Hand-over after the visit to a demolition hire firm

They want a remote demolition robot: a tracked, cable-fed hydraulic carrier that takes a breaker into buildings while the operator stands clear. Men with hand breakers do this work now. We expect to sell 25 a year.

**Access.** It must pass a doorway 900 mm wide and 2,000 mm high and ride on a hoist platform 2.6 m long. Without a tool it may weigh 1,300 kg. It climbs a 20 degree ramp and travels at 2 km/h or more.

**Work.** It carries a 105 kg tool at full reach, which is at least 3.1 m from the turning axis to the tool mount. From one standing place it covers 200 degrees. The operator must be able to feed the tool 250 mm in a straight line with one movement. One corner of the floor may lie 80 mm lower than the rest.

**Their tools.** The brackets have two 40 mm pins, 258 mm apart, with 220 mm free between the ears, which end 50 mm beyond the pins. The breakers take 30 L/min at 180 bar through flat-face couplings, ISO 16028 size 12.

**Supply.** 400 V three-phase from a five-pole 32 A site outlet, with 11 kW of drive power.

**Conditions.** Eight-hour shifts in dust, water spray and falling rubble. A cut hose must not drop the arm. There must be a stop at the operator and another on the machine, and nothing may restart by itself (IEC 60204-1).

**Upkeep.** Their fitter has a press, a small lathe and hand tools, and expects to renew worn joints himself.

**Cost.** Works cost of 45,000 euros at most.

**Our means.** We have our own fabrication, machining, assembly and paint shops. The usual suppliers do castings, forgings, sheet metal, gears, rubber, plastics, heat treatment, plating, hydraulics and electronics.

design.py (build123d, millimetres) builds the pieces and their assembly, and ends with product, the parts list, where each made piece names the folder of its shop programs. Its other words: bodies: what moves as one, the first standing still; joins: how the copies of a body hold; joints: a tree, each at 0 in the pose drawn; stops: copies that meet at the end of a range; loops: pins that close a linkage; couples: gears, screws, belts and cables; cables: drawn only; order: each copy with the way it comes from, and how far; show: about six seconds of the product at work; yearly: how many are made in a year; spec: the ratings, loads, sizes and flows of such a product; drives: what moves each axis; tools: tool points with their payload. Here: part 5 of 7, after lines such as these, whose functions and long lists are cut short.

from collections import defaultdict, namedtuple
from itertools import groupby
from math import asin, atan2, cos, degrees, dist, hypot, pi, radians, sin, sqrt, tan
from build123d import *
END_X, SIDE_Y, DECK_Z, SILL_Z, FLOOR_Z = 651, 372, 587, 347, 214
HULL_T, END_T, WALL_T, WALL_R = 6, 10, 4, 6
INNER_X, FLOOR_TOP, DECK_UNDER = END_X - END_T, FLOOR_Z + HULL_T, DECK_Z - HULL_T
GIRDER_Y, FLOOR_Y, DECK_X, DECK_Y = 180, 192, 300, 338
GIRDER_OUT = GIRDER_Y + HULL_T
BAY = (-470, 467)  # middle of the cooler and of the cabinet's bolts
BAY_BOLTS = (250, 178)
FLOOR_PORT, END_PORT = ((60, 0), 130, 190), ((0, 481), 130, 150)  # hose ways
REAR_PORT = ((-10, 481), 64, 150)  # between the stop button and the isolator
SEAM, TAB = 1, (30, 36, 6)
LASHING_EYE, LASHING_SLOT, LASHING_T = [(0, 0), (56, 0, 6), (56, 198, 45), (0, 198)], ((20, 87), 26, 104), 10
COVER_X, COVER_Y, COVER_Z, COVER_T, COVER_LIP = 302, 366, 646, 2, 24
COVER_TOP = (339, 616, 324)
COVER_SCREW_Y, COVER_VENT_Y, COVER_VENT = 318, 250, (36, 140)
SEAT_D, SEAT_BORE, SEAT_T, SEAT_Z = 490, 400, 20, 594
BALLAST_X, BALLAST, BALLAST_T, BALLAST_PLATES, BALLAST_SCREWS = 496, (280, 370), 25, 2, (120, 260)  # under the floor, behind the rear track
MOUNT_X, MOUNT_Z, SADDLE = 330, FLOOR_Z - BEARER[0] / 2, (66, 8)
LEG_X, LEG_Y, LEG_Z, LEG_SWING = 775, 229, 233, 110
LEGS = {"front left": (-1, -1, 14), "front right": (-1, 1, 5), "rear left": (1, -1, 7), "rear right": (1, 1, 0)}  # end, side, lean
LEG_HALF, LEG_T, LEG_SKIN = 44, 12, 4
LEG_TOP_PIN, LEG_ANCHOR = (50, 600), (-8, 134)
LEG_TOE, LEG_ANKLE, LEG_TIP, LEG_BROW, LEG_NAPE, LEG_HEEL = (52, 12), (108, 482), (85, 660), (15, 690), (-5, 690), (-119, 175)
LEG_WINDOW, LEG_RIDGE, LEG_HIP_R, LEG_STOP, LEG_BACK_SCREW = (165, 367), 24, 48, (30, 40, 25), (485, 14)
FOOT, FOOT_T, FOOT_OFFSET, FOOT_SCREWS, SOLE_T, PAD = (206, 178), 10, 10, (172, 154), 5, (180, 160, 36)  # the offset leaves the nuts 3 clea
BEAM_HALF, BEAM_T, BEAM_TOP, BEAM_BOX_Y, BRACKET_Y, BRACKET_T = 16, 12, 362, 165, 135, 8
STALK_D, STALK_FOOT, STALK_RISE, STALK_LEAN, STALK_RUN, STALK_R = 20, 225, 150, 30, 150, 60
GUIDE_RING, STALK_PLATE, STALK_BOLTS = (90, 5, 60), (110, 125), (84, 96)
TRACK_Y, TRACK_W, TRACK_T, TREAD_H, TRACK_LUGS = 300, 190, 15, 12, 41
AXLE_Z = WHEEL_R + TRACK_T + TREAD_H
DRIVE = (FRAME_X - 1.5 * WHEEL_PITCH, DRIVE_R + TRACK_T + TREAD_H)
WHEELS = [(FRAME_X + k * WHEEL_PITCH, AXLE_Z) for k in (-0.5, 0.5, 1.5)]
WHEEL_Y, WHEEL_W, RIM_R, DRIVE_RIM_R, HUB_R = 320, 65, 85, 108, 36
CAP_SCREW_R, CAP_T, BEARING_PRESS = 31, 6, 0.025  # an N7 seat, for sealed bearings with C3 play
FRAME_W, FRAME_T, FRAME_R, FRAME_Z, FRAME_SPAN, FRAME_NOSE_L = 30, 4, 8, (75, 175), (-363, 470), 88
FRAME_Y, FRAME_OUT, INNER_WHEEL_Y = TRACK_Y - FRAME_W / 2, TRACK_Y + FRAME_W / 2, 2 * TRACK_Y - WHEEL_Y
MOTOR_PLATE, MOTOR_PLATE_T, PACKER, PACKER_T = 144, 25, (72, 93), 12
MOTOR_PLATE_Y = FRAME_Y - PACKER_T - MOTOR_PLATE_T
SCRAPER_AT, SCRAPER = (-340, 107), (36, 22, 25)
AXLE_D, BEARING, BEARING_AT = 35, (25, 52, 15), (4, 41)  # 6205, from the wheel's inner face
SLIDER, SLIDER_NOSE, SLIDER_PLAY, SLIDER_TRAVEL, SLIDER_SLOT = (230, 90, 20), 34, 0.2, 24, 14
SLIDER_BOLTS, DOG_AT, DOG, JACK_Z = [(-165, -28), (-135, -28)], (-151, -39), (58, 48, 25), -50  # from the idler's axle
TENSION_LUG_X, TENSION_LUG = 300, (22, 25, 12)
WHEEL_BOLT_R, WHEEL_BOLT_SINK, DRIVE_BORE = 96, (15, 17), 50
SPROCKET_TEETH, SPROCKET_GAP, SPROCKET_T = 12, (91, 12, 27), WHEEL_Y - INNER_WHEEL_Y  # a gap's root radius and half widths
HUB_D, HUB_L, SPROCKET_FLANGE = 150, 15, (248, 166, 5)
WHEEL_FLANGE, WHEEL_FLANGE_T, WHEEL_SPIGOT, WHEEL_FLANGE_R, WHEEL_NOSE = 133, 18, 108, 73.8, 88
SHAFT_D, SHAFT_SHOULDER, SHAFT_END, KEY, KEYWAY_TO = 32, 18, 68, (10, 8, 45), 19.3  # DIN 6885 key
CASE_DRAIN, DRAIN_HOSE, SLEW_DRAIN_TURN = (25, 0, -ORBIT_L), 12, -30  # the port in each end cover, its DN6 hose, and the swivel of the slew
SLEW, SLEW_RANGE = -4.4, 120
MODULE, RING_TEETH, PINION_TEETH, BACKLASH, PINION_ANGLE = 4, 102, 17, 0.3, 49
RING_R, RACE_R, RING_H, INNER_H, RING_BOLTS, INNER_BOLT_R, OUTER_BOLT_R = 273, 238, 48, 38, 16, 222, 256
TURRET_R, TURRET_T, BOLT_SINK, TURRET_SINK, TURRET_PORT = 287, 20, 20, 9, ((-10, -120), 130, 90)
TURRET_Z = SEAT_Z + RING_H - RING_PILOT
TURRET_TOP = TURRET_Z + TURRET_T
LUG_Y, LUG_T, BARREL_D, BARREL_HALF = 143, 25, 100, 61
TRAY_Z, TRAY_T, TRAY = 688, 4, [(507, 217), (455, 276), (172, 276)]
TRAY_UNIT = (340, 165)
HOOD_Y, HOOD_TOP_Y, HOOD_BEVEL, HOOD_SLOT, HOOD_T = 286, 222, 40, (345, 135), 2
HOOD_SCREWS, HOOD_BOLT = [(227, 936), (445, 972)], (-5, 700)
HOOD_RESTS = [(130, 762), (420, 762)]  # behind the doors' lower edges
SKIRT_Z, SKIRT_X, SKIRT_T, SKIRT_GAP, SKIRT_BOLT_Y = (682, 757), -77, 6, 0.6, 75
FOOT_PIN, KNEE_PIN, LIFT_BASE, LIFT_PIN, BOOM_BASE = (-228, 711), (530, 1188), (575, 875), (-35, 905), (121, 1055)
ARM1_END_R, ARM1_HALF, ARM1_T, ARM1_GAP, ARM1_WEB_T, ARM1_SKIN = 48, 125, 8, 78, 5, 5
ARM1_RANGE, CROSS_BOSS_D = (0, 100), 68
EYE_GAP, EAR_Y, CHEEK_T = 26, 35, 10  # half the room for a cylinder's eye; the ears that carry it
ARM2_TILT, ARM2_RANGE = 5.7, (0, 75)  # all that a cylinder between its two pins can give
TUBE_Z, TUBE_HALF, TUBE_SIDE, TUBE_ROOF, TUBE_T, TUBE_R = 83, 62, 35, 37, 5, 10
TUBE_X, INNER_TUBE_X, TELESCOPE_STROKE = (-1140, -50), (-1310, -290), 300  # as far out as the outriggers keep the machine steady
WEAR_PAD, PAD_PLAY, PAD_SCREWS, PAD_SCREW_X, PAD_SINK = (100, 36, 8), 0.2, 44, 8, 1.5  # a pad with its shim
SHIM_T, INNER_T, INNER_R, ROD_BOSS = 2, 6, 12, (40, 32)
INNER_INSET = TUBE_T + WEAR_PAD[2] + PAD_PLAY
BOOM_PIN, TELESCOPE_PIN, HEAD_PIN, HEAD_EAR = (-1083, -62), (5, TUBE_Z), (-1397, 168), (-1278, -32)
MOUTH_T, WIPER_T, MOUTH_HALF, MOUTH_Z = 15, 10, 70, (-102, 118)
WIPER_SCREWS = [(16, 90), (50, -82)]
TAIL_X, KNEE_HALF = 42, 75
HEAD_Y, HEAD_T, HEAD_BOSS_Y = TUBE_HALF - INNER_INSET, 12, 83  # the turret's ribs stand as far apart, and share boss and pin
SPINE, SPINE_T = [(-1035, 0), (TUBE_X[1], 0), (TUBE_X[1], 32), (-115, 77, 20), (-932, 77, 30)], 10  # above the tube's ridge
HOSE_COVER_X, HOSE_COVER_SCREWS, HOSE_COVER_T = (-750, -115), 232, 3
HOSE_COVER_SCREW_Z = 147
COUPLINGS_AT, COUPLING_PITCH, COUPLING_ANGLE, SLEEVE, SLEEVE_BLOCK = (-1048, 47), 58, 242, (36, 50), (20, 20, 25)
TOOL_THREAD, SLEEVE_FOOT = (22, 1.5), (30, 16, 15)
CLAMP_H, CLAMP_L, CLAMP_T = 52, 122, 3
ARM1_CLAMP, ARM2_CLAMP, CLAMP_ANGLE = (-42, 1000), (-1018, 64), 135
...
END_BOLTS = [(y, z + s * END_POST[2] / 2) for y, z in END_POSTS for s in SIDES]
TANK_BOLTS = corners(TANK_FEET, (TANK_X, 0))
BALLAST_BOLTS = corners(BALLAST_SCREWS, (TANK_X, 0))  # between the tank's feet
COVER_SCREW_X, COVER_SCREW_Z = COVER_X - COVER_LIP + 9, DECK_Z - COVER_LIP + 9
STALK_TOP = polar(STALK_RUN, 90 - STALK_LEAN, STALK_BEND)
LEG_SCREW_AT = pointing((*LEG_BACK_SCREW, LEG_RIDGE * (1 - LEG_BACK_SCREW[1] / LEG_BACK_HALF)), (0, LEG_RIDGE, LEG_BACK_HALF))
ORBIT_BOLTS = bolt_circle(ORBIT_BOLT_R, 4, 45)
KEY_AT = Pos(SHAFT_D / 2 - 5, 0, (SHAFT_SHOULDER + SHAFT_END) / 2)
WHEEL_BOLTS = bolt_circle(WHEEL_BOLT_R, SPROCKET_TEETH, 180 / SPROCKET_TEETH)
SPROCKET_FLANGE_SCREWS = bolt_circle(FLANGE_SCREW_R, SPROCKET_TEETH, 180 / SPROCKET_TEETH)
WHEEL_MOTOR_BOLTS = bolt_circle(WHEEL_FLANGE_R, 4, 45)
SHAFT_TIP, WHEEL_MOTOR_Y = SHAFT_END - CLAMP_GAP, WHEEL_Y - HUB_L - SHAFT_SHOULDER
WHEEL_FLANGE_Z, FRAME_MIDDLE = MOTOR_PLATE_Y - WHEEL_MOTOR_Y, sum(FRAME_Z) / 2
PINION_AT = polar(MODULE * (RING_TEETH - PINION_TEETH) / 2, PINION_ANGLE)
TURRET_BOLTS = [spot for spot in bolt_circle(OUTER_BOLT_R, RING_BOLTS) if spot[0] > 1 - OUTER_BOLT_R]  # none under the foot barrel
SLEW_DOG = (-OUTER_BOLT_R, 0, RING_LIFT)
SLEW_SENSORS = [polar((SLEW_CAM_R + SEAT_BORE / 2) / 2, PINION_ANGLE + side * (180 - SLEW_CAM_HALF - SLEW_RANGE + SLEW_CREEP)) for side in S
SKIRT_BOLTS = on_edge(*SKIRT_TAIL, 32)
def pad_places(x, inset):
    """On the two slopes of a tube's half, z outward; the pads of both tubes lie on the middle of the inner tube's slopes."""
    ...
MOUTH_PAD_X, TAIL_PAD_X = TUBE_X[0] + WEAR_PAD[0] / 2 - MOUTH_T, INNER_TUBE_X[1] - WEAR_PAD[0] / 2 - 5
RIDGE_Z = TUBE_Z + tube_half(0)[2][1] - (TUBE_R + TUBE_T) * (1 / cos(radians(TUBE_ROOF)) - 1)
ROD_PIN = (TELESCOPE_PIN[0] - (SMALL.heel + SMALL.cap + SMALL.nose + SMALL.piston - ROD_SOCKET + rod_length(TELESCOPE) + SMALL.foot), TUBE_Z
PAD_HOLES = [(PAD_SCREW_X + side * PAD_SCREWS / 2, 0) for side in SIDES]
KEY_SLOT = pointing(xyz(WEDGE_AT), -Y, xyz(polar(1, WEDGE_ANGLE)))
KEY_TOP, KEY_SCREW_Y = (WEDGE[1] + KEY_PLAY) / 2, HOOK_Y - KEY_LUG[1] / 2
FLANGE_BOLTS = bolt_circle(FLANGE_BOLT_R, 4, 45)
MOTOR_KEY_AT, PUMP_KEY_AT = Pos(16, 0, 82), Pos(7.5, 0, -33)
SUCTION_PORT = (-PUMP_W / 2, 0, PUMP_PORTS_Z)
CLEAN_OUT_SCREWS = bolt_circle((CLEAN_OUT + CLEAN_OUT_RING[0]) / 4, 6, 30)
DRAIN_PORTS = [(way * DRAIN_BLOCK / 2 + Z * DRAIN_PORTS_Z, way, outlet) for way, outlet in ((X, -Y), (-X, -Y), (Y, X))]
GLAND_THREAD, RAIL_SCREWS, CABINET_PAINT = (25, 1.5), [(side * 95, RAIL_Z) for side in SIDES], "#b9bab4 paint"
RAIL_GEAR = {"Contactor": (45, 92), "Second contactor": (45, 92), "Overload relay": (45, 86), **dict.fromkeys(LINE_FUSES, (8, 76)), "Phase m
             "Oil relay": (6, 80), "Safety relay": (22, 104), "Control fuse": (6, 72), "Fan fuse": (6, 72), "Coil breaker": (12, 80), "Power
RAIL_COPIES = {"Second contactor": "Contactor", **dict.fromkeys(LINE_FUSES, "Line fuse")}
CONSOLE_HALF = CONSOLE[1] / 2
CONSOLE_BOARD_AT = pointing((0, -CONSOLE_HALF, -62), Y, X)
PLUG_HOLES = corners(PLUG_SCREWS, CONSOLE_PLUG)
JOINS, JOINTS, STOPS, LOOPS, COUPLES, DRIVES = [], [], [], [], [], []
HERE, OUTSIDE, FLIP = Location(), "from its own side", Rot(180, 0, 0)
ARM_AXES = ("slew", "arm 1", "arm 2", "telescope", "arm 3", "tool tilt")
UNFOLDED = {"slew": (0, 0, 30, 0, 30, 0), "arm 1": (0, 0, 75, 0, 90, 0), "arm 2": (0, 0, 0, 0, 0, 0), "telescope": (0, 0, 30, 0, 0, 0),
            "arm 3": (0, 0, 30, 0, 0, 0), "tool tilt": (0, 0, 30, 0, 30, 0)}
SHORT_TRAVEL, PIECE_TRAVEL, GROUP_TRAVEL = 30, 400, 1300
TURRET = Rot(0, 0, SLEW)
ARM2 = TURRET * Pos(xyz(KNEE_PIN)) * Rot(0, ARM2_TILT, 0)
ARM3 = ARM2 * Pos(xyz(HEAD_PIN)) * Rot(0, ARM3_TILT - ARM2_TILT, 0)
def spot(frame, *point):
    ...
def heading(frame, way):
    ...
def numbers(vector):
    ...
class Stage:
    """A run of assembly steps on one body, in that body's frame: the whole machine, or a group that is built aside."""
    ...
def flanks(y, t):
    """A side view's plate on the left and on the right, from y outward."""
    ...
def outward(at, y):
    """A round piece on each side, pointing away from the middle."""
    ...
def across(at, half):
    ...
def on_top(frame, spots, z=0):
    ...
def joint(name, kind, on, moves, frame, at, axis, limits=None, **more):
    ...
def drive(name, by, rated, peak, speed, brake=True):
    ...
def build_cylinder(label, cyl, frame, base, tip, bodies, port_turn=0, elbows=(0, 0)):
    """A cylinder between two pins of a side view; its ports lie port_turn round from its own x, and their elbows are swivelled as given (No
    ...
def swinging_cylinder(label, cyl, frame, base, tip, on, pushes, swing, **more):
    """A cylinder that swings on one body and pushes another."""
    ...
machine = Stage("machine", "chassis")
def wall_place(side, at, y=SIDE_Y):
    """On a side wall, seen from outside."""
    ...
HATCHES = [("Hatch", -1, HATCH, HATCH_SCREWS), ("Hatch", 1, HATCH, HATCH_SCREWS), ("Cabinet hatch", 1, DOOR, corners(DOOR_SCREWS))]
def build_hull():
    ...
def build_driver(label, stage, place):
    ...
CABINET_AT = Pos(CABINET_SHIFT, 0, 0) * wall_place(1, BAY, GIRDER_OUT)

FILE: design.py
COVER_AT, COVER_TERMINAL = CABINET_AT * Pos(0, 0, CABINET_T + GASKET_SET), Pos(*COVER_EARTH, CABINET_COVER[2] - COVER_T) * FLIP
LOWER_VALVES, FILTER, LOWER_DRIVER = (Pos(*at, SILL_Z + WALL_T) for at in (VALVE_AT, FILTER_AT, DRIVER_AT))
MOTOR_AT, TANK_AT = pointing((MOTOR_X, 0, MOTOR_Z), X), Pos(TANK_X, 0, TANK_Z)
SUCTION_AT = Pos(0, 0, BELL_L) * pointing(SUCTION_PORT, -X, Z) * Rot(0, 0, -SUCTION_DIP)
TANK_PORTS = [Pos(*FILLER, TANK[2] + TANK_T + FILLER_NECK - SOCKET_H), Pos(*LEVEL_PORT, TANK[2] + TANK_T), *[pointing((-TANK[0] / 2, y, z), -X) for y, z in TANK_FRONT_PORTS],
              Pos(TANK_DRAIN) * FLIP, pointing((NICHE_X + TANK_T, *SIGHT_GLASS), X)]
DRAIN_BLOCK_AT = pointing((-TANK[0] / 2, *MOTOR_DRAIN), -X, -Y)
DRAIN_ELBOWS, CASE_ELBOW = [DRAIN_BLOCK_AT * pointing(*port) for port in DRAIN_PORTS], pointing(CASE_DRAIN, -Z)
CLEAT_PLACE = Pos(*CLEAT_AT, TANK[2] + TANK_T + CLEAT_BOSS[1])
RAIL_AT = {}


def build_bays():
    for piece, place, bolts in (("Valve bank", LOWER_VALVES, VALVE_BOLTS), ("Return filter", FILTER, UNIT_BOLTS)):
        machine.put(piece, place, way=[Z * 2, X * ((DECK_X + INNER_X) / 2 - place.position.X), Z * PIECE_TRAVEL])
        machine.screws("Cap screw", 8, 25, *on_top(place, corners(bolts), 10))
    build_driver("lower driver", machine, LOWER_DRIVER)
    cabinet = Stage("cabinet", "chassis", CABINET_AT)
    cabinet.put("Cabinet plate")
    rail = cabinet.put("Din rail", Pos(0, RAIL_Z, CABINET_T))
    cabinet.screws("Button screw", 5, 10, *on_top(HERE, RAIL_SCREWS, CABINET_T + 1))
    x = -sum(width + RAIL_GAP for width, _ in RAIL_GEAR.values()) / 2
    for name, (width, _) in RAIL_GEAR.items():
        RAIL_AT[name] = Pos(x + (width + RAIL_GAP) / 2, RAIL_Z, CABINET_T + 7.5)
        cabinet.put(RAIL_COPIES.get(name, name), RAIL_AT[name], clamp=rail)
        x += width + RAIL_GAP
    cabinet.put("Earth terminal", *on_top(HERE, EARTH_SCREWS, CABINET_T))
    cabinet.screws("Bolt", 6, 10, *on_top(HERE, EARTH_SCREWS, CABINET_T + 1))
    cabinet.put("Cabinet gasket", Pos(0, 0, CABINET_T))
    cover, front = Stage("cabinet cover", "chassis", COVER_AT), Pos(0, RAIL_Z, CABINET_COVER[2])
    rim = cover.put("Cabinet frame")
    shell = cover.put("Cabinet cover", weld=rim)
    cover.put("Cabinet end", *[pointing((side * (CABINET_COVER[0] / 2 - COVER_T), 0, 0), X * side, Y * side) for side in SIDES], weld=(rim, shell))
    cover.put("Clinch nut", *[place * FLIP for place in on_top(front, LID_SCREWS, -COVER_T)], press=shell)
    cover.screws("Bolt", 6, 12, Pos(*COVER_EARTH, CABINET_COVER[2]))
    cover.put("Earth terminal", COVER_TERMINAL)
    cover.put("Cover nut", COVER_TERMINAL * Pos(0, 0, 1))
    cabinet.fit(cover)
    cabinet.screws("Button screw", 5, 12, *on_top(HERE, CABINET_SCREWS, CABINET_T + GASKET_SET + CABINET_FRAME_T))
    machine.fit(cabinet, [X * -SHORT_TRAVEL, Z * GROUP_TRAVEL])
    machine.put("Cable gland", *[place * FLIP for place in on_top(CABINET_AT, CABINET_GLANDS)])
    machine.put("Oil cooler", wall_place(-1, BAY, GIRDER_OUT), way=Z)
    machine.screws("Bolt", 8, 16, *[pointing(xyz(at, side * GIRDER_Y), Y * -side) for side in SIDES for at in corners(BAY_BOLTS, BAY)])
    wired = machine.on("chassis", COVER_AT * front)
    for piece, z in (("Lid gasket", 0), ("Cabinet lid", GASKET_SET)):
        wired.put(piece, Pos(0, 0, z), way=[Z * (4.5 - z), Y * PIECE_TRAVEL])
    wired.screws("Button screw", 4, 12, *on_top(HERE, LID_SCREWS, GASKET_SET + PANEL_T))


def build_power_pack():
    pack, pump = Stage("power pack", "chassis", MOTOR_AT), Stage("pump", "chassis", MOTOR_AT * Pos(0, 0, BELL_L))
    motor = pack.unit("Motor stator", "Motor rotor", "rotor", HERE)
    rotor = pack.on("rotor")
    rotor.put("Motor key", MOTOR_KEY_AT, way=X)
    rotor.put("Motor hub", Pos(0, 0, BELL_L - 75.5), press=motor[1:])
    rotor.put("Coupling spider", Pos(0, 0, BELL_L - 75.5))
    pack.put("Bell housing")
    pack.put("Bell foot")
    pack.screws("Bolt", 12, 35, *on_top(HERE, FLANGE_BOLTS[:2], BELL_FLANGE_T))
    pack.screws("Bolt", 12, 40, *on_top(HERE, FLANGE_BOLTS[2:], BELL_FLANGE_T + BELL_FOOT_T))
    between_claws = Rot(0, 0, 45)
    shaft = [pump.on("rotor").enter("Pump shaft", between_claws)]
    pump.step([pump.enter("Pump", HERE), *shaft], Z)
    pump.on("rotor").put("Pump key", between_claws * PUMP_KEY_AT, way=heading(between_claws, X))
    pump.on("rotor").put("Pump hub", between_claws * Pos(0, 0, -50.5) * FLIP, press=shaft)
    pack.fit(pump)
    pack.screws("Bolt", 12, 35, *on_top(HERE, [(side * PUMP_BOLTS / 2, 0) for side in SIDES], BELL_L + 14))
    pack.put("Suction elbow", SUCTION_AT, travel=SHORT_TRAVEL)
    level = pack.on("chassis", HERE)
    for spots, foot_t in ((MOTOR_MOUNTS, MOTOR_FOOT[1]), (BELL_MOUNTS, BELL_FOOT_T)):
        for x, y in spots:
            level.put("Motor mount", Pos(x, y, FLOOR_TOP), way=-Z)
            level.nuts(12, Pos(x, y, FLOOR_TOP + MOUNT_H + foot_t), way=[Z * (MOUNT_STUD - foot_t + 2), Y * y])
    machine.fit(pack, -X)
    joint("pump motor", "hinge", "chassis", "rotor", MOTOR_AT, Vector(), Z)
    drive("pump motor", motor, 72, 180, 8760, brake=False)

    tank = Stage("tank", "chassis", TANK_AT)
    shell = tank.put("Tank shell")
    tank.put("Tank baffle", Plane.YZ.offset(BAFFLE_X).location, way=Z, weld=shell)
    for piece, port in (("Return pipe", RETURN_PIPE.port), ("Drain pipe", DRAIN_PIPE.port), ("Drain pipe", MOTOR_DRAIN)):
        tank.put(piece, pointing((-TANK[0] / 2, *port), X, -Z) * Rot(0, 0, DIP_SLANT), way=[X * 10, Z * PIECE_TRAVEL], weld=shell)
    back = tank.put("Tank back", Plane.YZ.offset(TANK[0] / 2 - TANK_T).location, weld=shell)
    sides = tank.put("Tank side", *flanks(TANK[1] / 2 - TANK_T, TANK_T), way=OUTSIDE, weld=(shell, back))
    niche = tank.put("Niche wall", weld=(back, tank.put("Niche floor", Pos(0, 0, NICHE_Z), weld=back)))
    lid = tank.put("Tank lid", Pos(0, 0, TANK[2]), weld=(shell, back, sides, niche))
    neck = tank.put("Filler neck", Pos(*FILLER, TANK[2] + TANK_T), weld=lid)
    tank.put("Tank foot", *on_top(HERE, corners(TANK_FEET), FLOOR_TOP - TANK_Z), way=-Z, weld=shell)
    tank.put("Tank socket", *TANK_PORTS, weld=neck + lid + shell * (len(TANK_FRONT_PORTS) + 1) + niche)
    tank.put("Drain block", DRAIN_BLOCK_AT, weld=shell)
    tank.put("Tank cover ring", Pos(*CLEAN_OUT_AT, TANK[2] + TANK_T), weld=lid)
    tank.put("Cleat boss", Pos(*CLEAT_AT, TANK[2] + TANK_T), weld=lid)
    rim = Pos(*CLEAN_OUT_AT, TANK[2] + TANK_T + CLEAN_OUT_RING[1])
    tank.put("Tank gasket", rim)
    tank.put("Tank cover", rim * Pos(0, 0, GASKET_SET))
    tank.screws("Bolt", 6, 12, *on_top(rim, CLEAN_OUT_SCREWS, GASKET_SET + CLEAN_OUT_COVER_T))
    tank.put("Cable cleat", CLEAT_PLACE)
    tank.screws("Bolt", 8, 40, CLEAT_PLACE * Pos(0, 0, CLEAT[2]))
    tank.put("Elbow", *DRAIN_ELBOWS, travel=SHORT_TRAVEL)
    for piece, port in zip(("Breather", "Level switch", "Hose tail", "Return tail", "Drain tail", "Drain plug", "Sight glass"), TANK_PORTS):
        tank.put(piece, port * Pos(0, 0, SOCKET_H))
    machine.fit(tank, [X * 6, Z * 500])
    for d, spots in ((12, MOTOR_MOUNTS + BELL_MOUNTS), (10, TANK_BOLTS)):
        machine.screws("Bolt", d, 16, *[place * FLIP for place in on_top(HERE, spots, FLOOR_Z)])
    machine.put("Ballast plate", *[Pos(0, 0, FLOOR_Z - k * BALLAST_T) for k in range(1, BALLAST_PLATES + 1)], way=-Z)
    machine.screws("Cap screw", 8, 70, *[place * FLIP for place in on_top(HERE, BALLAST_BOLTS, FLOOR_Z - BALLAST_PLATES * BALLAST_T)])


STALK_AT = Pos(LEG_X + BEAM_HALF + BEAM_T + HULL_T + STALK_D / 2, 0, STALK_FOOT)
RING_AT = STALK_AT * pointing(xyz(polar(GUIDE_RING[0] / 2, 90 - STALK_LEAN, STALK_TOP)), xyz(polar(1, -STALK_LEAN)))
MAINS_PLUG_AT = pointing((975, 45, 525), (0.25, 0.35, -0.9))
ISOLATOR_PLACE, HULL_STOP_PLACE = pointing((INNER_X, *ISOLATOR_AT), X), pointing((END_X, *HULL_STOP), X)


def fit_mains_gear(frame):
    """The cables' stalk, the isolator and the machine's stop button."""
    stalk, seat = Stage("cable stalk", "chassis"), pointing((LEG_X + BEAM_HALF + BEAM_T, 0, STALK_FOOT + STALK_PLATE[1] / 2), X)
    rod = stalk.put("Cable stalk", STALK_AT, way=X, weld=stalk.put("Stalk plate", seat))
    stalk.put("Cable ring", RING_AT * Pos(0, 0, -GUIDE_RING[2] / 2), way=Z, weld=rod)
    frame.fit(stalk, X)
    frame.screws("Bolt", 8, 16, *on_top(seat, corners(STALK_BOLTS), HULL_T))
    frame.put("Isolator", ISOLATOR_PLACE, way=-X)
    frame.put("Isolator handle", ISOLATOR_PLACE * Pos(0, 0, END_T))
    frame.screws("Button screw", 5, 25, *on_top(ISOLATOR_PLACE, corners(ISOLATOR_SCREWS), END_T + HANDLE_PLATE[1]))
    frame.put("Stop button", HULL_STOP_PLACE)
    frame.put("Ring nut", HULL_STOP_PLACE * Pos(0, 0, -END_T) * FLIP)


def build_end_frame(end):
    turn = Rot(0, 0, 90 - 90 * end)
    frame = Stage("rear frame" if end > 0 else "front frame", "chassis", turn)
    beam = Stage(frame.name + " beam", "chassis", turn * Pos(LEG_X, 0, 0) * Rot(0, 0, 90))
    outer, inner = flanks(BEAM_HALF, BEAM_T)
    plates = beam.put("Beam plate", inner)
    flanges = beam.put("Beam flange", Pos(0, 0, FLOOR_Z + 4), Pos(0, 0, BEAM_TOP - HULL_T - 4), way=-Y, weld=plates)
    plates += beam.put("Rear beam plate" if end > 0 else "Beam plate", outer, weld=flanges)
    stops = both_halves([(LEG_Y - LEG_HIP_R - LEG_STOP[0] / 2, LEG_Z + 100)])
    beam.put("Leg stop", *[outward(at, BEAM_HALF + BEAM_T)[1] for at in stops], weld=plates[:1])
    pivots = both_halves([(LEG_Y, LEG_Z)])
    bosses = beam.put("Beam boss", *[across(at, LEG_HALF - 1) for at in pivots], weld=(plates[:1], plates[1:]))
    wall = frame.put("Rear wall" if end > 0 else "End wall", Plane.YZ.offset(INNER_X).location)
    frame.put("Lashing eye", *[Pos(END_X, 0, SILL_Z) * place for place in flanks(SIDE_Y - LASHING_T, LASHING_T)], way=X, weld=wall)
    frame.put("Beam bracket", Plane.YZ.offset(END_X).location, weld=(wall, plates[:1]))
    frame.fit(beam, X)
    for at, boss in zip(pivots, bosses):
        frame.on("chassis", beam.frame).put("Knuckle bush", *outward(at, LEG_HALF - 31), press=[boss])
    trim, port = ("Rear trim", REAR_PORT) if end > 0 else ("End trim", END_PORT)
    frame.put(trim, Plane.YZ.offset(INNER_X).location * Pos(port[0]), way="opened")
    if end > 0:
        fit_mains_gear(frame)
    machine.fit(frame, X * end)
    machine.screws("Bolt", 12, 25, *[pointing((end * END_X, y, z), X * end) for y, z in END_BOLTS])


LEG_RAMS, LEG_FRAMES = {}, {}


def build_leg(label, end, side, lean):
    body, head = f"{label} leg", -side * end
    upright = Pos(end * LEG_X, side * LEG_Y, LEG_Z) * Rot(0, 0, 90 * side)
    leg = Stage(body, body, upright * Rot(0, lean, 0))
    hinge = joint(body, "hinge", "chassis", body, upright, Vector(), Y, (-lean, LEG_SWING - lean))
    sides = []
    for k, place in enumerate(flanks(LEG_HALF, LEG_T)):
        cheek = Stage(f"{body} side {k + 1}", body, leg.frame)
        sides += cheek.put("Leg side", place)
        cheek.put("Leg boss", outward((0, 0), LEG_HALF + LEG_T + 8)[k] * FLIP, way=OUTSIDE, weld=sides[-1:])
        cheek.put("Ankle boss", outward(LEG_TOP_PIN, BEAM_HALF)[k], way=Y * -SIDES[k], weld=sides[-1:])
        leg.fit(cheek, Y)
        if k == 0:
            webs = [leg.put(piece, on_edge(LEG_TOE, LEG_ANKLE, along), way=Y, weld=sides)[0] for piece, along in (("Leg shin", 0), ("Leg cuff", LEG_WINDOW[1]))]
    JOINS.extend([web, sides[1], "weld"] for web in webs)
    back = on_edge(LEG_HEEL, LEG_NAPE, 7)
    leg.put("Leg back", back, weld=sides)
    leg.put("Leg tip", weld=sides)
    sole = on_edge(LEG_TIP, LEG_ANKLE, dist(LEG_TIP, LEG_ANKLE) - FOOT[0] / 2) * Pos(0, head * FOOT_OFFSET)
    leg.put("Foot plate", sole, weld=sides)
    leg.put("Foot pad", sole * Pos(0, 0, FOOT_T + SOLE_T), glue=leg.put("Sole plate", sole * Pos(0, 0, FOOT_T)))
    leg.screws("Button screw", 10, 25, *on_top(sole, corners(FOOT_SCREWS), FOOT_T + SOLE_T))
    leg.nuts(10, *[place * FLIP for place in on_top(sole, corners(FOOT_SCREWS))])

    leg.screws("Bolt", 6, 8, back * LEG_SCREW_AT * Pos(0, 0, LEG_SKIN))
    top = spot(Rot(0, lean, 0), xyz(LEG_TOP_PIN))
    ram = swinging_cylinder(body, LEG, upright, (top.X, top.Z), LEG_ANCHOR, body, "chassis", (-6, 12))
    machine.fit(ram.group)
    machine.on("chassis", upright).pin("Anchor pin", LEG_ANCHOR, head)
    machine.on(body, leg.frame).fit(leg, (0.12, 0, 1))
    machine.on(body, leg.frame).pin("Leg pin", (0, 0), head, grey=True)
    machine.on(body, leg.frame).pin("Ankle pin", LEG_TOP_PIN, head)
    hinge["holds_by"] = [ram.by[0], *ram.seal]  # the oil that the load-holding valve locks behind the piston
    drive(f"{body} stroke", ram.by, 38000, 50000, 40)  # pulling and pushing at 18 MPa: 5.3 kN m or more while the leg lifts, and 22 degrees a second
    LEG_RAMS[label], LEG_FRAMES[label] = ram, leg.frame


def shaft_screw(stage, place):
    stage.put("Shaft washer", place * Pos(0, 0, SHAFT_END))
    stage.screws("Bolt", 10, 20, place * Pos(0, 0, SHAFT_END + 4))


def hub_cap(wheel):
    wheel.put("Hub cap", Pos(0, 0, WHEEL_W))
    wheel.screws("Button screw", 4, 12, *on_top(HERE, bolt_circle(CAP_SCREW_R, 3), WHEEL_W + CAP_T))

def build_track_frame(unit, label, side):
    """The welded beam with its motor plate and its tensioner; gives the three axles."""
    k = side > 0
    beam = unit.put(f"{label.capitalize()} track beam", Pos(0, side * TRACK_Y, FRAME_MIDDLE))
    axles = unit.put("Wheel axle", *[outward(at, TRACK_Y)[k] for at in WHEELS[:2]], weld=beam)
    nose = unit.put("Track beam nose", pointing((FRAME_SPAN[0], side * TRACK_Y, FRAME_MIDDLE), X), way=-X, weld=beam)
    for end, saddle, seat in zip(SIDES, ("Mount saddle", "Slotted saddle"), (nose, beam)):
        unit.put(saddle, Pos(end * MOUNT_X, 0, MOUNT_Z) * flanks(FRAME_Y, FRAME_W)[k], way=Z, weld=seat)
    packer = unit.put("Frame packer", flanks(FRAME_Y - PACKER_T, PACKER_T)[k], way=Y * -side, weld=nose)
    unit.put("Frame plate", flanks(MOTOR_PLATE_Y, MOTOR_PLATE_T)[k], way=Y * -side, weld=packer)
    scraper = pointing(xyz(SCRAPER_AT, side * (FRAME_OUT + SCRAPER[1] / 2)), X, Z * -side) * Pos(0, 0, -SCRAPER[2] / 2)
    unit.put("Scraper block", scraper, way=Y * side, weld=nose)
    jack = pointing((TENSION_LUG_X, side * (FRAME_Y - DOG[2] / 2), AXLE_Z + JACK_Z), -X, Z)
    unit.put("Tension lug", jack, way=Y * -side, weld=beam)
    unit.screws("Bolt", 12, 50, scraper * Pos(0, 0, SCRAPER[2]))

    slider, dog = Stage(f"{label} idler slider", "chassis"), Stage(f"{label} tension dog", "chassis")
    axles += slider.put("Wheel axle", outward(WHEELS[2], TRACK_Y)[k], weld=slider.put("Idler slider", Pos(xyz(WHEELS[2])) * flanks(FRAME_Y + FRAME_T, SLIDER[2])[k]))
    unit.fit(slider, X)
    dog.put("Tension dog", Pos(xyz(WHEELS[2])) * flanks(FRAME_Y - DOG[2], DOG[2])[k])
    dog.nuts(12, jack * Pos(0, 0, TENSION_LUG_X - WHEELS[2][0] - DOG_AT[0] + DOG[0] / 2))
    dog.screws("Bolt", 12, 45, jack * Pos(0, 0, -HEX_HEADS[12][1]))
    unit.fit(dog, Y * -side)
    unit.screws("Bolt", 12, 45, *[Pos(xyz(WHEELS[2])) * outward(at, FRAME_Y - DOG[2])[k] * FLIP for at in SLIDER_BOLTS])
    return axles


def build_road_wheel(unit, body, place, axle):
    """Gives the wheel's tyre."""
    wheel = Stage(body, body, place)
    hub = wheel.put("Road wheel")
    rubber, = wheel.put("Road tyre", way=-Z, glue=hub)
    for z, way in zip(BEARING_AT, (-Z, Z)):
        outer, inner = wheel.unit("Bearing outer ring", "Bearing inner ring", "chassis", Pos(0, 0, z), way)
        JOINS.extend([[outer, hub[0], "press"], [inner, axle, "press"]])
        if way == -Z:
            wheel.on("chassis").put("Bearing spacer", Pos(0, 0, z + BEARING[2]))
    unit.fit(wheel, heading(place, Z))
    end = place * Pos(0, 0, BEARING_AT[1] + BEARING[2])
    unit.put("Axle washer", end)
    unit.screws("Bolt", 10, 20, end * Pos(0, 0, 4))
    hub_cap(unit.on(body, place))
    joint(body, "hinge", "chassis", body, HERE, place.position, -Y)
    return rubber


def build_track_unit(label, side):
    """The wheels run in pairs astride the track's lugs. With the idler slackened the track slides on from the side, before the outer wheels."""
    k, track, tyres = side > 0, f"{label} track", {}
    unit = Stage(track + " unit", "chassis")
    axles = build_track_frame(unit, label, side)

    def wheel_row(row, y, turn):
        for n, (at, axle) in enumerate(zip(WHEELS, axles), 1):
            body = f"{label} {row} {n}"
            tyres[body] = build_road_wheel(unit, body, outward(at, y)[k] * turn, axle)

    motor_at = outward(DRIVE, WHEEL_MOTOR_Y)[k]
    motor = unit.unit("Wheel motor", "Wheel motor shaft", track, motor_at, Y * -side)
    unit.put("Elbow", motor_at * CASE_ELBOW, travel=SHORT_TRAVEL)
    unit.on(track).put("Shaft key", motor_at * KEY_AT, way=X, travel=SHORT_TRAVEL)
    unit.screws("Bolt", 12, 40, *[place * FLIP for place in on_top(motor_at, WHEEL_MOTOR_BOLTS, WHEEL_FLANGE_Z - WHEEL_FLANGE_T)])
    sprocket, inner_face = Stage(f"{label} sprocket", track, outward(DRIVE, WHEEL_Y)[k]), Pos(0, 0, -SPROCKET_T)
    teeth = sprocket.put("Sprocket", inner_face, weld=sprocket.put("Sprocket hub", Pos(0, 0, -HUB_L)))
    sprocket.put("Sprocket flange", inner_face * FLIP)
    sprocket.screws("Flat screw", 6, 16, *on_top(inner_face * FLIP, SPROCKET_FLANGE_SCREWS, SPROCKET_FLANGE[2]))
    unit.fit(sprocket, Y * side)
    shaft_screw(unit.on(track), motor_at)
    wheel_row("inner wheel", INNER_WHEEL_Y, FLIP)
    belt, = unit.put("Track", Plane.XZ.offset(-side * TRACK_Y).location, way=Y * side)
    wheel_row("wheel", WHEEL_Y, HERE)
    wheel, front = Stage(f"{label} drive wheel", track, sprocket.frame), unit.on(track, sprocket.frame)
    wheel.put("Drive tyre", way=-Z, glue=wheel.put("Drive wheel"))
    front.fit(wheel)
    front.screws("Cap screw", 8, 70, *on_top(HERE, WHEEL_BOLTS, WHEEL_W - WHEEL_BOLT_SINK[1]))
    hub_cap(front)
    joint(track, "hinge", "chassis", track, HERE, xyz(DRIVE, side * TRACK_Y), -Y)
    drive(track, motor, 560, 640, 300)  # 13.5 L/min a side: 2.5 km/h, and 8.4 kN from both tracks
    COUPLES.extend({"follows": body, "drive": track, "between": [name, *teeth], "belt": belt} for body, name in tyres.items())
    machine.fit(unit, Y * side)
    mounts = [outward((end * MOUNT_X, MOUNT_Z), FRAME_OUT)[k] for end in SIDES]
    machine.put("Mount collar", *mounts)
    machine.screws("Cap screw", 16, 30, *[place * Pos(0, 0, 6) for place in mounts])


turret = machine.on("turret", TURRET)
UPPER_VALVES, UPPER_DRIVER = (Pos(TRAY_UNIT[0], side * TRAY_UNIT[1], TRAY_Z + TRAY_T) * Rot(0, 0, 90 + 90 * side) for side in SIDES)
SLEW_MOTOR_AT = Pos(*PINION_AT, TURRET_TOP) * FLIP
SLEW_ELBOW = SLEW_MOTOR_AT * CASE_ELBOW * Rot(0, 0, SLEW_DRAIN_TURN)


def cheeks_with_bosses(stage, piece, y, t, bosses, **joins):
    """A left and a right cheek; each gets its bosses (piece, pin, inner end) before it goes on."""
    names = []
    for k, side in enumerate(SIDES):
        cheek = Stage(f"{piece.lower()} {k + 1}", stage.body, stage.frame)
        names += cheek.put(piece, flanks(y, t)[k], **joins)
        for boss, at, start in bosses:
            cheek.put(boss, outward(at, start)[k], way=Y * -side, weld=names[-1:])
        stage.fit(cheek, Y * side)
    return names


def build_turret():
    bearing = Stage("slew ring", "chassis", Pos(0, 0, SEAT_Z))
    outer = bearing.on("turret", TURRET * bearing.frame)
    ring = bearing.enter("Slew inner ring", HERE)
    bearing.step([ring, outer.enter("Slew outer ring", HERE)], Z)
    dog, = outer.screws("Bolt", 12, 25, Pos(SLEW_DOG) * FLIP)
    STOPS.extend({"joint": "slew", "at": side * SLEW_RANGE - SLEW, "between": [dog, f"Slew stop-{k}"]} for k, side in enumerate(SIDES, 1))
    machine.fit(bearing)
    machine.screws("Cap screw", 12, 45, *on_top(HERE, bolt_circle(INNER_BOLT_R, RING_BOLTS), SEAT_Z + INNER_H - 13))
    frame = Stage("turret frame", "turret", TURRET)
    base = frame.put("Turret plate", Pos(0, 0, TURRET_Z))
    ribs = cheeks_with_bosses(frame, "Turret rib", HEAD_Y, HEAD_T, [("Fork boss", LIFT_BASE, EYE_GAP)], weld=base)
    frame.put("Foot barrel", across(FOOT_PIN, BARREL_HALF), weld=ribs)
    frame.put("Foot lug", *flanks(LUG_Y, LUG_T), way=Z, weld=base)
    for side, rib, place in zip(SIDES, ribs, (Pos(0, 0, TRAY_Z + TRAY_T) * FLIP, Pos(0, 0, TRAY_Z))):
        tray, feet = Stage("left tray" if side < 0 else "right tray", "turret", TURRET), corners(VALVE_BOLTS if side < 0 else UNIT_BOLTS, (TRAY_UNIT[0], side * TRAY_UNIT[1]))
        tray.put("Weld nut", *[foot * FLIP for foot in on_top(HERE, feet, TRAY_Z)], weld=tray.put("Turret tray", place, weld=[rib]))
        frame.fit(tray, Y * side)
    frame.put("Hood post", *flanks(HOOD_Y + SKIRT_GAP - CHEEK_T, CHEEK_T), way=Z, weld=base)
    frame.put("Hood rest", SKIRT_BOLTS, way=X, weld=ribs)
    meshed = Pos(*PINION_AT, TURRET_TOP) * Rot(0, 0, PINION_ANGLE - SLEW * RING_TEETH / PINION_TEETH) * FLIP
    shaft = frame.on("slew pinion")
    motor = [frame.enter("Orbital motor", SLEW_MOTOR_AT), shaft.enter("Orbital shaft", meshed)]
    frame.step(motor, Z)
    shaft.put("Shaft key", meshed * KEY_AT, way=heading(meshed, X))
    frame.screws("Cap screw", 12, 30, *on_top(SLEW_MOTOR_AT, ORBIT_BOLTS, TURRET_T - TURRET_SINK))
    pinion = shaft.put("Slew pinion", meshed * Pos(0, 0, SHAFT_SHOULDER))
    shaft_screw(shaft, meshed)
    frame.put("Turret trim", Pos(*TURRET_PORT[0], TURRET_Z), way="opened")
    turret.fit(frame)
    turret.screws("Cap screw", 12, 30, *on_top(HERE, TURRET_BOLTS, TURRET_TOP - TURRET_SINK))
    turret.put("Slew sensor", *on_top(HERE, SLEW_SENSORS, TURRET_TOP))
    turret.put("Elbow", SLEW_ELBOW, travel=SHORT_TRAVEL)
    turret.put("Valve bank", UPPER_VALVES)
    turret.screws("Cap screw", 8, 25, *on_top(UPPER_VALVES, corners(VALVE_BOLTS), 10))
    build_driver("upper driver", turret, UPPER_DRIVER)
    joint("slew", "hinge", "chassis", "turret", HERE, Z * SEAT_Z, Z, (-SLEW_RANGE - SLEW, SLEW_RANGE - SLEW))
    joint("slew pinion", "hinge", "turret", "slew pinion", TURRET, Vector(*PINION_AT, SEAT_Z), Z)
    COUPLES.append({"follows": "slew pinion", "drive": "slew", "ratio": -RING_TEETH / PINION_TEETH, "between": [*pinion, ring]})
    drive("slew", motor, 2000, 2500, 32)  # 250 cm3 through 6:1, with this section's shock valves set to 12.5 MPa


def build_hood():
    hood = Stage("hood", "turret", TURRET)
    top = hood.put("Hood top")
    bevels = hood.put("Left hood bevel", way=-Y, weld=top) + hood.put("Right hood bevel", way=Y, weld=top)
    sides = hood.put("Hood side", Pos(0, HOOD_T - 2 * HOOD_Y, 0), way=-Y, weld=bevels[:1]) + hood.put("Hood side", way=Y, weld=bevels[1:])
    for at in HOOD_SCREWS:
        hood.put("Screw tab", *[wall_place(side, at, HOOD_Y - HOOD_T - TAB[2]) for side in SIDES], way=-Z, weld=sides)
    for at in HOOD_RESTS:
        hood.put("Screw tab", *[wall_place(side, at, HOOD_Y - HOOD_T - TAB[2]) * Rot(0, 0, 180) for side in SIDES], way=-Z, weld=sides)
    hood.put("Hood skirt", way=-Z, weld=(top, sides))
    turret.fit(hood, [(150, 0, 150), Z * 600])
    turret.screws("Bolt", 10, 16, *outward(HOOD_BOLT, HOOD_Y + SKIRT_GAP + SKIRT_T), *[SKIRT_BOLTS * Pos(0, side * SKIRT_BOLT_Y, -SKIRT_T) * FLIP for side in SIDES])
    turret.put("Hood door", *flanks(HOOD_Y - HOOD_T, HOOD_T), way=OUTSIDE)
    turret.screws("Button screw", 6, 8, *[place for at in HOOD_SCREWS for place in outward(at, HOOD_Y)])


def build_arm_1():
    arm = Stage("arm 1", "arm 1", TURRET)
    back = arm.put("Arm 1 back")
    webs = arm.put("Arm 1 web", *flanks(ARM1_GAP, ARM1_WEB_T), way=OUTSIDE, weld=back)
    bellies = arm.put("Arm 1 belly", *flanks(ARM1_GAP, ARM1_HALF - ARM1_T - ARM1_GAP), way=OUTSIDE, weld=webs)
    sides = arm.put("Arm 1 side", *flanks(ARM1_HALF - ARM1_T, ARM1_T), way=OUTSIDE, weld=(back, bellies))
    feet = arm.put("Foot boss", *outward(FOOT_PIN, BARREL_HALF + 1), weld=(sides, webs))
    arm.put("Knee boss", *outward(KNEE_PIN, KNEE_HALF + 1), weld=(sides, webs))
    for at in (LIFT_PIN, BOOM_BASE):
        arm.put("Cross boss", *outward(at, EYE_GAP), weld=(sides, webs))
    clamps = [pointing(xyz(ARM1_CLAMP, side * ARM1_HALF), Y * side, xyz(polar(1, CLAMP_ANGLE))) for side in SIDES]
    arm.put("Clamp post", *clamps, weld=sides)
    arm.put("Arm bush", *outward(FOOT_PIN, LUG_Y - 41), press=feet)
    arm.put("Hose clamp", *[place * Pos(0, 0, CLAMP_H) for place in clamps])
    arm.screws("Bolt", 8, 16, *[place * Pos(0, 0, CLAMP_H + CLAMP_T) for place in clamps])
    turret.fit(arm)
    turret.pin("Foot pin", FOOT_PIN)
    turret.on("arm 1").pin("Cross pin", LIFT_PIN)


TUBE_AT = Pos(0, 0, TUBE_Z)
HALVES = [TUBE_AT, TUBE_AT * FLIP]
COUPLINGS, SLEEVE_BLOCKS = ([polar(k * COUPLING_PITCH, COUPLING_ANGLE + 90, COUPLINGS_AT) for k in row] for row in ((-1, 0, 1), (-0.5, 0.5)))
COUPLING_PLACES = [pointing(xyz(at, TUBE_HALF + CHEEK_T + SLEEVE_FOOT[2] + SLEEVE[0] / 2), xyz(polar(1, COUPLING_ANGLE))) * Pos(0, 0, -SLEEVE[1] / 2) for at in COUPLINGS]
ARM2_CLAMP_AT = pointing(xyz(ARM2_CLAMP, -TUBE_HALF - CHEEK_T), -Y, xyz(polar(1, CLAMP_ANGLE)))


def section_at(x):
    """Square to the tube, facing forward."""
    return pointing((x, 0, TUBE_Z), -X, -Y)


def build_arm_2():
    arm = Stage("arm 2", "arm 2", ARM2)
    upper = arm.put("Outer tube half", HALVES[0])
    tube = upper + arm.put("Outer tube half", HALVES[1], weld=upper)
    arm.put("Mouth flange", section_at(TUBE_X[0]), weld=tube)
    front = cheeks_with_bosses(arm, "Front cheek", TUBE_HALF, CHEEK_T, [("Boom boss", BOOM_PIN, EYE_GAP)], weld=tube)
    rear = cheeks_with_bosses(arm, "Rear cheek", TUBE_HALF, CHEEK_T, [("Telescope boss", TELESCOPE_PIN, BEAM_HALF)], weld=tube)
    knee = arm.put("Knee tube", across((0, 0), KNEE_HALF), weld=rear)
    roof = arm.put("Tail roof", TUBE_AT, weld=(upper, rear))
    arm.put("Tail plate", section_at(TAIL_X + HULL_T), way=X, weld=(roof, rear))
    arm.put("Spine", Pos(0, 0, RIDGE_Z) * flanks(-SPINE_T / 2, SPINE_T)[0], way=Z, weld=upper)
    feet = arm.put("Sleeve foot", *[pointing(xyz(at, TUBE_HALF + CHEEK_T), Y, xyz(polar(1, COUPLING_ANGLE))) for at in COUPLINGS], weld=front[1:])
    arm.put("Coupling sleeve", *COUPLING_PLACES, way=Y, weld=feet)
    arm.put("Sleeve block", *[pointing(xyz(at, TUBE_HALF + CHEEK_T), Y, xyz(polar(1, COUPLING_ANGLE))) for at in SLEEVE_BLOCKS], weld=front[1:])
    arm.put("Short post", *on_top(ARM2_CLAMP_AT, SHORT_POSTS), weld=front[:1])
    arm.put("Arm bush", *outward((0, 0), KNEE_HALF - 40), press=knee)

    inner = Stage("inner tube", "telescope", ARM2)
    lower = inner.put("Inner tube half", HALVES[1])
    bosses = inner.put("Rod boss", *outward(ROD_PIN, BEAM_HALF), way=Z, weld=lower)
    tube = lower + inner.put("Inner tube half", HALVES[0], weld=(lower, bosses))
    inner.put("Tube nose", section_at(INNER_TUBE_X[0]), weld=tube)
    cheeks = cheeks_with_bosses(inner, "Head cheek", HEAD_Y, HEAD_T, [("Fork boss", HEAD_EAR, EYE_GAP)], weld=tube)
    inner.put("Head boss", *[place * FLIP for place in outward(HEAD_PIN, HEAD_BOSS_Y)], way=OUTSIDE, weld=cheeks)
    for place in [half * pad for half in HALVES for pad in pad_places(TAIL_PAD_X, INNER_INSET)]:
        inner.put("Pad shim", place)
        inner.put("Tail pad", place)
        inner.screws("Flat screw", 5, 12, *on_top(place, PAD_HOLES, WEAR_PAD[2] - PAD_SINK))

    # The cylinder is pinned into the inner tube on the bench, and the two slide into the outer tube together
    ram, _ = build_cylinder("telescope", TELESCOPE, ARM2, TELESCOPE_PIN, ROD_PIN, ("arm 2", "telescope"))
    inner.fit(ram.group, X)
    inner.put("Rod pin", across(ROD_PIN, 0))
    inner.put("Circlip", *outward(ROD_PIN, HEAD_Y), way="opened")
    arm.fit(inner, -X)
    arm.pin("Telescope pin", TELESCOPE_PIN)
    heads = zip(HALVES, ("Button screw", "Bolt"))  # hexagon heads between the cheeks, for a spanner from below
    for place, kind in [(half * pad, kind) for half, kind in heads for pad in pad_places(MOUTH_PAD_X, TUBE_T + WEAR_PAD[2])]:
        arm.put("Mouth pad", place, way=-X)
        arm.put("Pad shim", place * Pos(0, 0, WEAR_PAD[2] - SHIM_T), way=-X)
        arm.screws(kind, 5, 12, *on_top(place, PAD_HOLES, WEAR_PAD[2] + TUBE_T), way=[heading(place, Z) * 14, X * 300])
    face = section_at(TUBE_X[0] - MOUTH_T)
    arm.put("Wiper plate", face, way=-Y)
    arm.put("Wiper plate", face * Pos(0, 0, WIPER_T) * Rot(0, 180, 0), way=Y)
    arm.screws("Bolt", 8, 20, *on_top(face, both_halves(WIPER_SCREWS), WIPER_T))
    middle = Pos(sum(HOSE_COVER_X) / 2, 0, TUBE_Z)
    for side in SIDES:
        arm.put("Hose cover", middle * Rot(0, 0, 90 - 90 * side), way=Y * side)
    for side in SIDES:
        left, right = (middle * place for place in outward((side * HOSE_COVER_SCREWS, HOSE_COVER_SCREW_Z), SPINE_T / 2 + HOSE_COVER_T))
        arm.screws("Bolt", 6, 25, left)
        arm.put("Cover nut", right)
    arm.put("Hose end", *[place * FLIP for place in COUPLING_PLACES])
    arm.put("Clamp bar", ARM2_CLAMP_AT * Pos(0, 0, SHORT_POST[1]))
    arm.screws("Bolt", 8, 16, *on_top(ARM2_CLAMP_AT, SHORT_POSTS, SHORT_POST[1] + CLAMP_T))
    turret.fit(arm)
    turret.on("arm 1").pin("Knee pin", KNEE_PIN)
    machine.on("arm 2", ARM2).pin("Boom pin", BOOM_PIN)
    for piece, place in zip(("Tool coupling", "Tool nipple", "Tool coupling"), COUPLING_PLACES):
        machine.on("arm 2", ARM2).put(piece, place * Pos(0, 0, SLEEVE[1]), travel=SHORT_TRAVEL)
    return ram


def knuckle(stage, at, **joins):
    return stage.put("Knuckle tube", across(at, KNUCKLE_HALF), **joins)


def build_arm_3():
    arm = Stage("arm 3", "arm 3", ARM3)
    tube = arm.put("Arm 3 tube")
    top = cheeks_with_bosses(arm, "Top cheek", EAR_Y, CHEEK_T, [("Ear boss", TOOL_BASE, EYE_GAP)], weld=tube)
    straps = arm.put("Heel strap", *[Plane.YZ.offset(x).location for x in (-ARM3_TUBE[0] / 2, ARM3_TUBE[0] / 2 - ARM3_TUBE[2])], way=-Z, weld=tube)
    foot = cheeks_with_bosses(arm, "Foot cheek", EAR_Y, CHEEK_T, [("Ear boss", STICK_BASE, EYE_GAP)], weld=(tube, straps))
    head = arm.put("Head tube", across((0, 0), HEAD_TUBE[1] / 2), weld=(top, tube))
    knuckles = {at: knuckle(arm, at, weld=foot) for at in (ROCKER_PIN, HITCH_PIN)}
    arm.put("Hose loop", *[pointing((0, side * EAR_Y, HANDLE_Z - HANDLE[1] / 2), Y * side, Z) for side in SIDES], weld=tube)
    arm.put("Arm bush", *outward((0, 0), HEAD_TUBE[1] / 2 - 40), press=head)
    for at, name in knuckles.items():
        arm.put("Knuckle bush", *outward(at, KNUCKLE_HALF - 30), press=name)
    machine.on("telescope", ARM3).fit(arm, -X)
    machine.on("telescope", ARM2).pin("Head pin", HEAD_PIN)


def build_linkage():
    link = Stage("link", "link", ARM3)
    plates = link.put("Link plate", *flanks(LINK_Y, LINK_T), way=OUTSIDE, weld=(tube := knuckle(link, LINK_PIN)))
    rings = link.put("Link ring", *outward(TOOL_PIN, EYE_GAP), weld=plates)
    link.put("Lifting hook", flanks(-LIFTING_HOOK[2] / 2, LIFTING_HOOK[2])[0], way=Z, weld=tube)
    link.put("Knuckle bush", *outward(TOOL_PIN, EYE_GAP), press=rings)
    link.put("Knuckle bush", *outward(LINK_PIN, EYE_GAP), press=tube)

    hitch = Stage("hitch", "hitch", ARM3)
    hook, nose, mouth = Stage("hitch hook", "hitch", ARM3), Stage("hitch nose", "hitch", ARM3), xyz(polar(1, HOOK_ANGLE))
    cheeks = hook.put("Hook cheek", *flanks(HOOK_Y, CHEEK_T), way=OUTSIDE, weld=hook.put("Jaw tube", across(JAW_PIN, HOOK_Y)))
    hook.put("Hook jaw", *[pointing(xyz(HOOK, side * (JAW_L - HOOK_L) / 2), Y, mouth) for side in SIDES], way=mouth, weld=cheeks)
    hook.put("Hitch boss", *outward(HITCH_PIN, KNUCKLE_HALF + 1), weld=cheeks)
    screw_lines = [KEY_SLOT * pointing((0, 0, -side * KEY_SCREW_Y), X) for side in SIDES]
    hook.put("Key lug", *[line * Pos(0, 0, KEY_LUG_AT) for line in screw_lines], way=-Z, weld=cheeks)
    cheeks = nose.put("Nose cheek", *flanks(NOSE_Y, CHEEK_T), way=OUTSIDE, weld=nose.put("Nose jaw", pointing(xyz(NOSE), Y, xyz(polar(1, NOSE_ANGLE)))))
    nose.put("Hitch boss", *outward(LINK_PIN, KNUCKLE_HALF + 1), weld=cheeks)
    hitch.fit(hook)
    hitch.fit(nose, -X)
    hitch.pin("Jaw pin", JAW_PIN)
    hitch.put("Hitch key", KEY_SLOT, way=[heading(KEY_SLOT, X) * SHORT_TRAVEL, Y * -PIECE_TRAVEL])
    hitch.nuts(10, *[line * Pos(0, 0, KEY_LUG_AT + KEY_LUG[2]) for line in screw_lines])
    hitch.screws("Bolt", 10, KEY_SCREW_L, *[line * Pos(0, 0, KEY_SET + WEDGE[0] / 2 - KEY_DIMPLE[1] + KEY_SCREW_L) for line in screw_lines])
    hitch.screws("Cap screw", 8, 10, *outward(NOSE_STUD, HITCH_HALF))

    tip = machine.on("rockers", ARM3)
    tip.fit(hitch, -Z)
    tip.on("hitch").pin("Hitch pin", HITCH_PIN, grey=True)
    tip.fit(link, (-1, 0, 0.3))
    tip.on("hitch").pin("Hitch pin", LINK_PIN, grey=True)
    tip.put("Rocker", *flanks(ROCKER_Y, ROCKER_T), way=OUTSIDE, travel=SHORT_TRAVEL)
    tip.pin("Rocker pin", ROCKER_PIN)
    tip.pin("Rocker pin", TOOL_PIN)
    LOOPS.append({"between": ["link", "hitch"], "at": numbers(spot(ARM3, xyz(LINK_PIN))), "axis": numbers(heading(ARM3, Y))})


def build_arm():
    joint("arm 1", "hinge", "turret", "arm 1", TURRET, xyz(FOOT_PIN), -Y, ARM1_RANGE)
    joint("arm 2", "hinge", "arm 1", "arm 2", ARM2, Vector(), Y, ARM2_RANGE)
    joint("telescope", "slide", "arm 2", "telescope", ARM2, xyz(TELESCOPE_PIN), -X, (0, TELESCOPE_STROKE))
    joint("arm 3", "hinge", "telescope", "arm 3", ARM3, Vector(), Y, ARM3_RANGE)
    joint("tool tilt", "hinge", "arm 3", "hitch", ARM3, xyz(HITCH_PIN), -Y, TILT_RANGE)
    joint("rockers", "hinge", "arm 3", "rockers", ARM3, xyz(ROCKER_PIN), -Y, (-17, 120))
    joint("link", "hinge", "rockers", "link", ARM3, xyz(TOOL_PIN), -Y, (-55, 15))

    for entry in JOINTS:
        if entry["name"] in ARM_AXES:
            entry["after"] = {name: value for name, value in zip(ARM_AXES, UNFOLDED[entry["name"]]) if name != entry["name"]}

    lift = swinging_cylinder("lift", LIFT, TURRET, LIFT_BASE, LIFT_PIN, "turret", "arm 1", (-5, 7), elbows=(-90, None))
    turret.fit(lift.group)
    turret.pin("Fork pin", LIFT_BASE)
    build_hood()
    build_arm_1()
    rod_end = spot(TURRET.inverse() * ARM2, xyz(BOOM_PIN))
    boom = swinging_cylinder("boom", BOOM, TURRET, BOOM_BASE, (rod_end.X, rod_end.Z), "arm 1", "arm 2", (-1, 86), port_turn=45, elbows=(None, 0))
    turret.fit(boom.group)
    turret.on("arm 1").pin("Cross pin", BOOM_BASE)
    telescope = build_arm_2()
    build_arm_3()
    ear, tip = spot(ARM3.inverse() * ARM2, xyz(HEAD_EAR)), machine.on("arm 3", ARM3)
    stick = swinging_cylinder("stick", STICK, ARM3, STICK_BASE, (ear.X, ear.Z), "arm 3", "telescope", (-2, 10), port_turn=-90, elbows=(None, -90))
    tip.fit(stick.group, [X * 80, Y * -150, (0, -150, 900)])
    tip.pin("Ear pin", STICK_BASE, -1, grey=True)
    machine.on("telescope", ARM2).pin("Fork pin", HEAD_EAR, -1)
    tool = swinging_cylinder("tool", TOOL, ARM3, TOOL_BASE, TOOL_PIN, "arm 3", "rockers", (-6, 6), port_turn=-90, elbows=(-90, 90))
    tip.fit(tool.group, -X)
    tip.pin("Ear pin", TOOL_BASE)
    build_linkage()
    guard = machine.on("tool rod", tool.group.frame * Pos(0, 0, dist(TOOL_BASE, TOOL_PIN) - GUARD_SCREWS[0]))
    guard.put("Guard spacer", pointing((MEDIUM.eye_r, 0, 0), X))
    guard.put("Rod guard", pointing((0, 0, 0), -Z, Y), way=X)
    guard.screws("Bolt", 8, 40, *[pointing((GUARD[1][1] + GUARD_T, side * GUARD_SCREWS[1], 0), X) for side in SIDES])

    # Piston force at 18 MPa times the lever: rated is the pull on the worst lever, peak the push on the best. Load-holding valves are the brakes.
    drive("arm 1", lift.by, 10700, 24700, 20)
    drive("arm 2", boom.by, 15800, 38900, 18)
    drive("telescope", telescope.by, 22000, 35000, 200)
    drive("arm 3", stick.by, 5100, 13900, 30)
    drive("tool tilt", tool.by, 2100, 13600, 50)
    return {"lift": lift, "boom": boom, "telescope": telescope, "stick": stick, "tool": tool}


CONSOLE_PLACE = pointing((*CONSOLE_AT, COVER_Z + CONSOLE_HALF), Y, -X)
SOCKET_AT = Pos(*CONSOLE_PLUG, -CONSOLE[2]) * FLIP


def build_covers():
    near, far, top_y = COVER_TOP
    low, high = Vector(0, COVER_Y, DECK_Z + COVER_T), Vector(0, top_y, COVER_Z)
    middle, out = (low + high) / 2, (high - low).cross(X)
    for end in SIDES:
        deck = machine.on("chassis", Rot(0, 0, 90 - 90 * end))
        lid = Stage(f"{'rear' if end > 0 else 'front'} deck cover", "chassis", deck.frame)
        cover = lid.put("Rear deck cover" if end > 0 else "Deck cover")
        sides = lid.put("Deck cover side", HERE, Pos(near + far, 0, 0) * Rot(0, 0, 180), weld=cover)
        lid.put("Reflector", *[pointing(((near + far) / 2, side * middle.Y, middle.Z), (0, side * out.Y, out.Z), X * -side) for side in SIDES], glue=sides)
        deck.fit(lid)
        deck.screws("Bolt", 6, 8, *[Pos(COVER_SCREW_X, side * COVER_SCREW_Y, DECK_Z + COVER_T) for side in SIDES])
        deck.screws("Bolt", 6, 8, *[pointing((END_X + COVER_T, side * COVER_SCREW_Y, COVER_SCREW_Z), X) for side in SIDES])
    for piece, side, at, screws in HATCHES:
        machine.put(piece, wall_place(side, at, SIDE_Y - WALL_T))
        machine.screws("Button screw", 6, 10, *on_top(wall_place(side, at), screws))

def build_console():
    box, panel = Stage("control box", "control box", CONSOLE_PLACE), Stage("control panel", "control box", CONSOLE_PLACE)
    shell, bar_x = box.put("Console shell"), PANEL_SCREWS[0] / 2
    ends = box.put("Console end", *[Plane.YZ.offset(x).location for x in (-bar_x - CONSOLE_BAR / 2 - PANEL_T, bar_x + CONSOLE_BAR / 2)], way=Z, weld=shell)
    box.put("Console bar", *[Pos(side * bar_x, 0, -CONSOLE_BAR) for side in SIDES], weld=ends)
    bow = box.put("Waist bow", pointing((0, CONSOLE_HALF, -31), Y, -X), weld=shell)
    box.put("Belt hook", *[Pos(side * BELT_HOOK_X, 0, 0) for side in SIDES], way=Y, weld=(shell, bow))
    box.put("Clinch nut", *on_top(HERE, PLUG_HOLES, CONSOLE_T - CONSOLE[2]), press=shell)
    box.put("Standoff", *on_top(CONSOLE_BOARD_AT, corners(CONSOLE_HOLES)), way=-Y, press=shell)
    box.put("Console socket", SOCKET_AT)
    box.screws("Button screw", 4, 12, *on_top(SOCKET_AT, corners(PLUG_SCREWS), 4))
    box.put("Console board", CONSOLE_BOARD_AT * Pos(0, 0, 8), way=[Y * 10, Z * PIECE_TRAVEL])
    box.screws("Button screw", 3, 8, *on_top(CONSOLE_BOARD_AT, corners(CONSOLE_HOLES), 8 + BOARD_T), way=[Y * SHORT_TRAVEL, Z * PIECE_TRAVEL])
    panel.put("Clinch nut", *[place * FLIP for place in on_top(HERE, corners(CENTRE_SCREWS))], press=panel.put("Console panel"))
    panel.put("Joystick", *on_top(HERE, JOYSTICKS), way=-Z)
    panel.screws("Button screw", 4, 12, *on_top(HERE, [at for stick in JOYSTICKS for at in corners(JOYSTICK_SCREWS, stick)], PANEL_T))
    panel.put("Centre panel", Pos(0, 0, PANEL_T))
    panel.screws("Button screw", 4, 12, *on_top(HERE, corners(CENTRE_SCREWS), PANEL_T + CENTRE_PANEL_T))
    panel.put("Legend holder", *on_top(HERE, BUTTONS, PANEL_T))
    for piece, spots, under, over in (("Push button", BUTTONS, 0, LEGEND_HOLDER[2]), ("Selector", SELECTORS, PANEL_T, CENTRE_PANEL_T), ("Stop button", [STOP_BUTTON], 0, 0)):
        panel.put(piece, *on_top(HERE, spots, PANEL_T + over))
        panel.put("Ring nut", *[place * FLIP for place in on_top(HERE, spots, under)])
    for piece, at in LAMPS.items():
        panel.put(piece, Pos(*at, PANEL_T + CENTRE_PANEL_T))
        panel.put("Lamp nut", Pos(*at, PANEL_T) * FLIP)
    box.fit(panel)
    box.screws("Button screw", 4, 12, *on_top(HERE, corners(PANEL_SCREWS), PANEL_T))
    box.put("Console plug", SOCKET_AT * Pos(0, 0, 26))
    machine.fit(box, -Y)
    joint("control box", "slide", "chassis", "control box", HERE, CONSOLE_PLACE.position, -Y, (0, 1100), loose=True)


build_hull()
build_bays()
build_power_pack()
for end_of_hull in SIDES:
    build_end_frame(end_of_hull)
build_track_unit("left", -1)
build_track_unit("right", 1)
build_covers()
for leg_name, leg_data in LEGS.items():
    build_leg(leg_name, *leg_data)
build_turret()
RAMS = build_arm()
machine.on("mains plug").put("Mains plug", MAINS_PLUG_AT, way=X)
joint("mains plug", "hinge", "chassis", "mains plug", MAINS_PLUG_AT, Vector(), Z, (-15, 15), slack=True)
build_console()


# ================================================================ hoses and cables
CABLES = []
HOSE, BLUE_HOSE, WRAP, YELLOW_WRAP, PALE_CABLE = "#26272a rubber", "#2c3e4b rubber", "#303134 plastic", "#d8c01e plastic", "#c9c5b8 plastic"
EARTH, CORE, RETURN_CORE = "green-yellow plastic", "#7a4a2a plastic", "#2a4a8a plastic"
STRAP, TIE_W = "#131416 plastic", 6
WRAP_PITCH, WRAP_STEP, WRAP_SEAM_D = 0.8, 72, 2  # diameters a turn, degrees between the seam's points, and its width
Knot = namedtuple("Knot", "body at way")


def via(body, frame, *points):
    return [Knot(body, spot(frame, *point), None) for point in points]


def below(*points):
    return via("chassis", HERE, *points)


def above(*points, body="turret"):
    return via(body, TURRET, *points)


def leave(body, frame, at=(0, 0, 0), out=Z):
    return [Knot(body, spot(frame, *at), heading(frame, out).normalized())]


def enter(*port):
    return backward(leave(*port))


def backward(route):
    return [Knot(body, at, None if way is None else -way) for body, at, way in route[::-1]]


def aimed(route):
    """Gives each knot the direction of the circle through it and its neighbours."""
    knots = []
    for k, (body, at, way) in enumerate(route):
        chords = [b.at - a.at for a, b in zip(route[max(k - 1, 0):k + 1], route[max(k, 1):k + 2])]
        knots.append(Knot(body, at, sum((chord / chord.dot(chord) for chord in chords), Vector()).normalized() if way is None else way))
    return knots


def lanes(route, offsets):
    """A bundle: routes that run beside this one."""
    across_it, frames = Vector(0.1, 1, 0.1), []
    for knot in aimed(route):
        across_it += Y * (3 if across_it.Y > 0 else -3) * (abs(knot.way.Y) < 0.4)
        across_it = (across_it - knot.way * knot.way.dot(across_it)).normalized()
        frames.append((knot, across_it, knot.way.cross(across_it)))
    return [[knot._replace(at=knot.at + u * a + v * b) for knot, u, v in frames] for a, b in offsets]


def cable(d, finish, *runs):
    CABLES.append({"d": d, "finish": finish, "through": [[body, numbers(at), numbers(way)] for body, at, way in aimed(sum(runs, []))]})
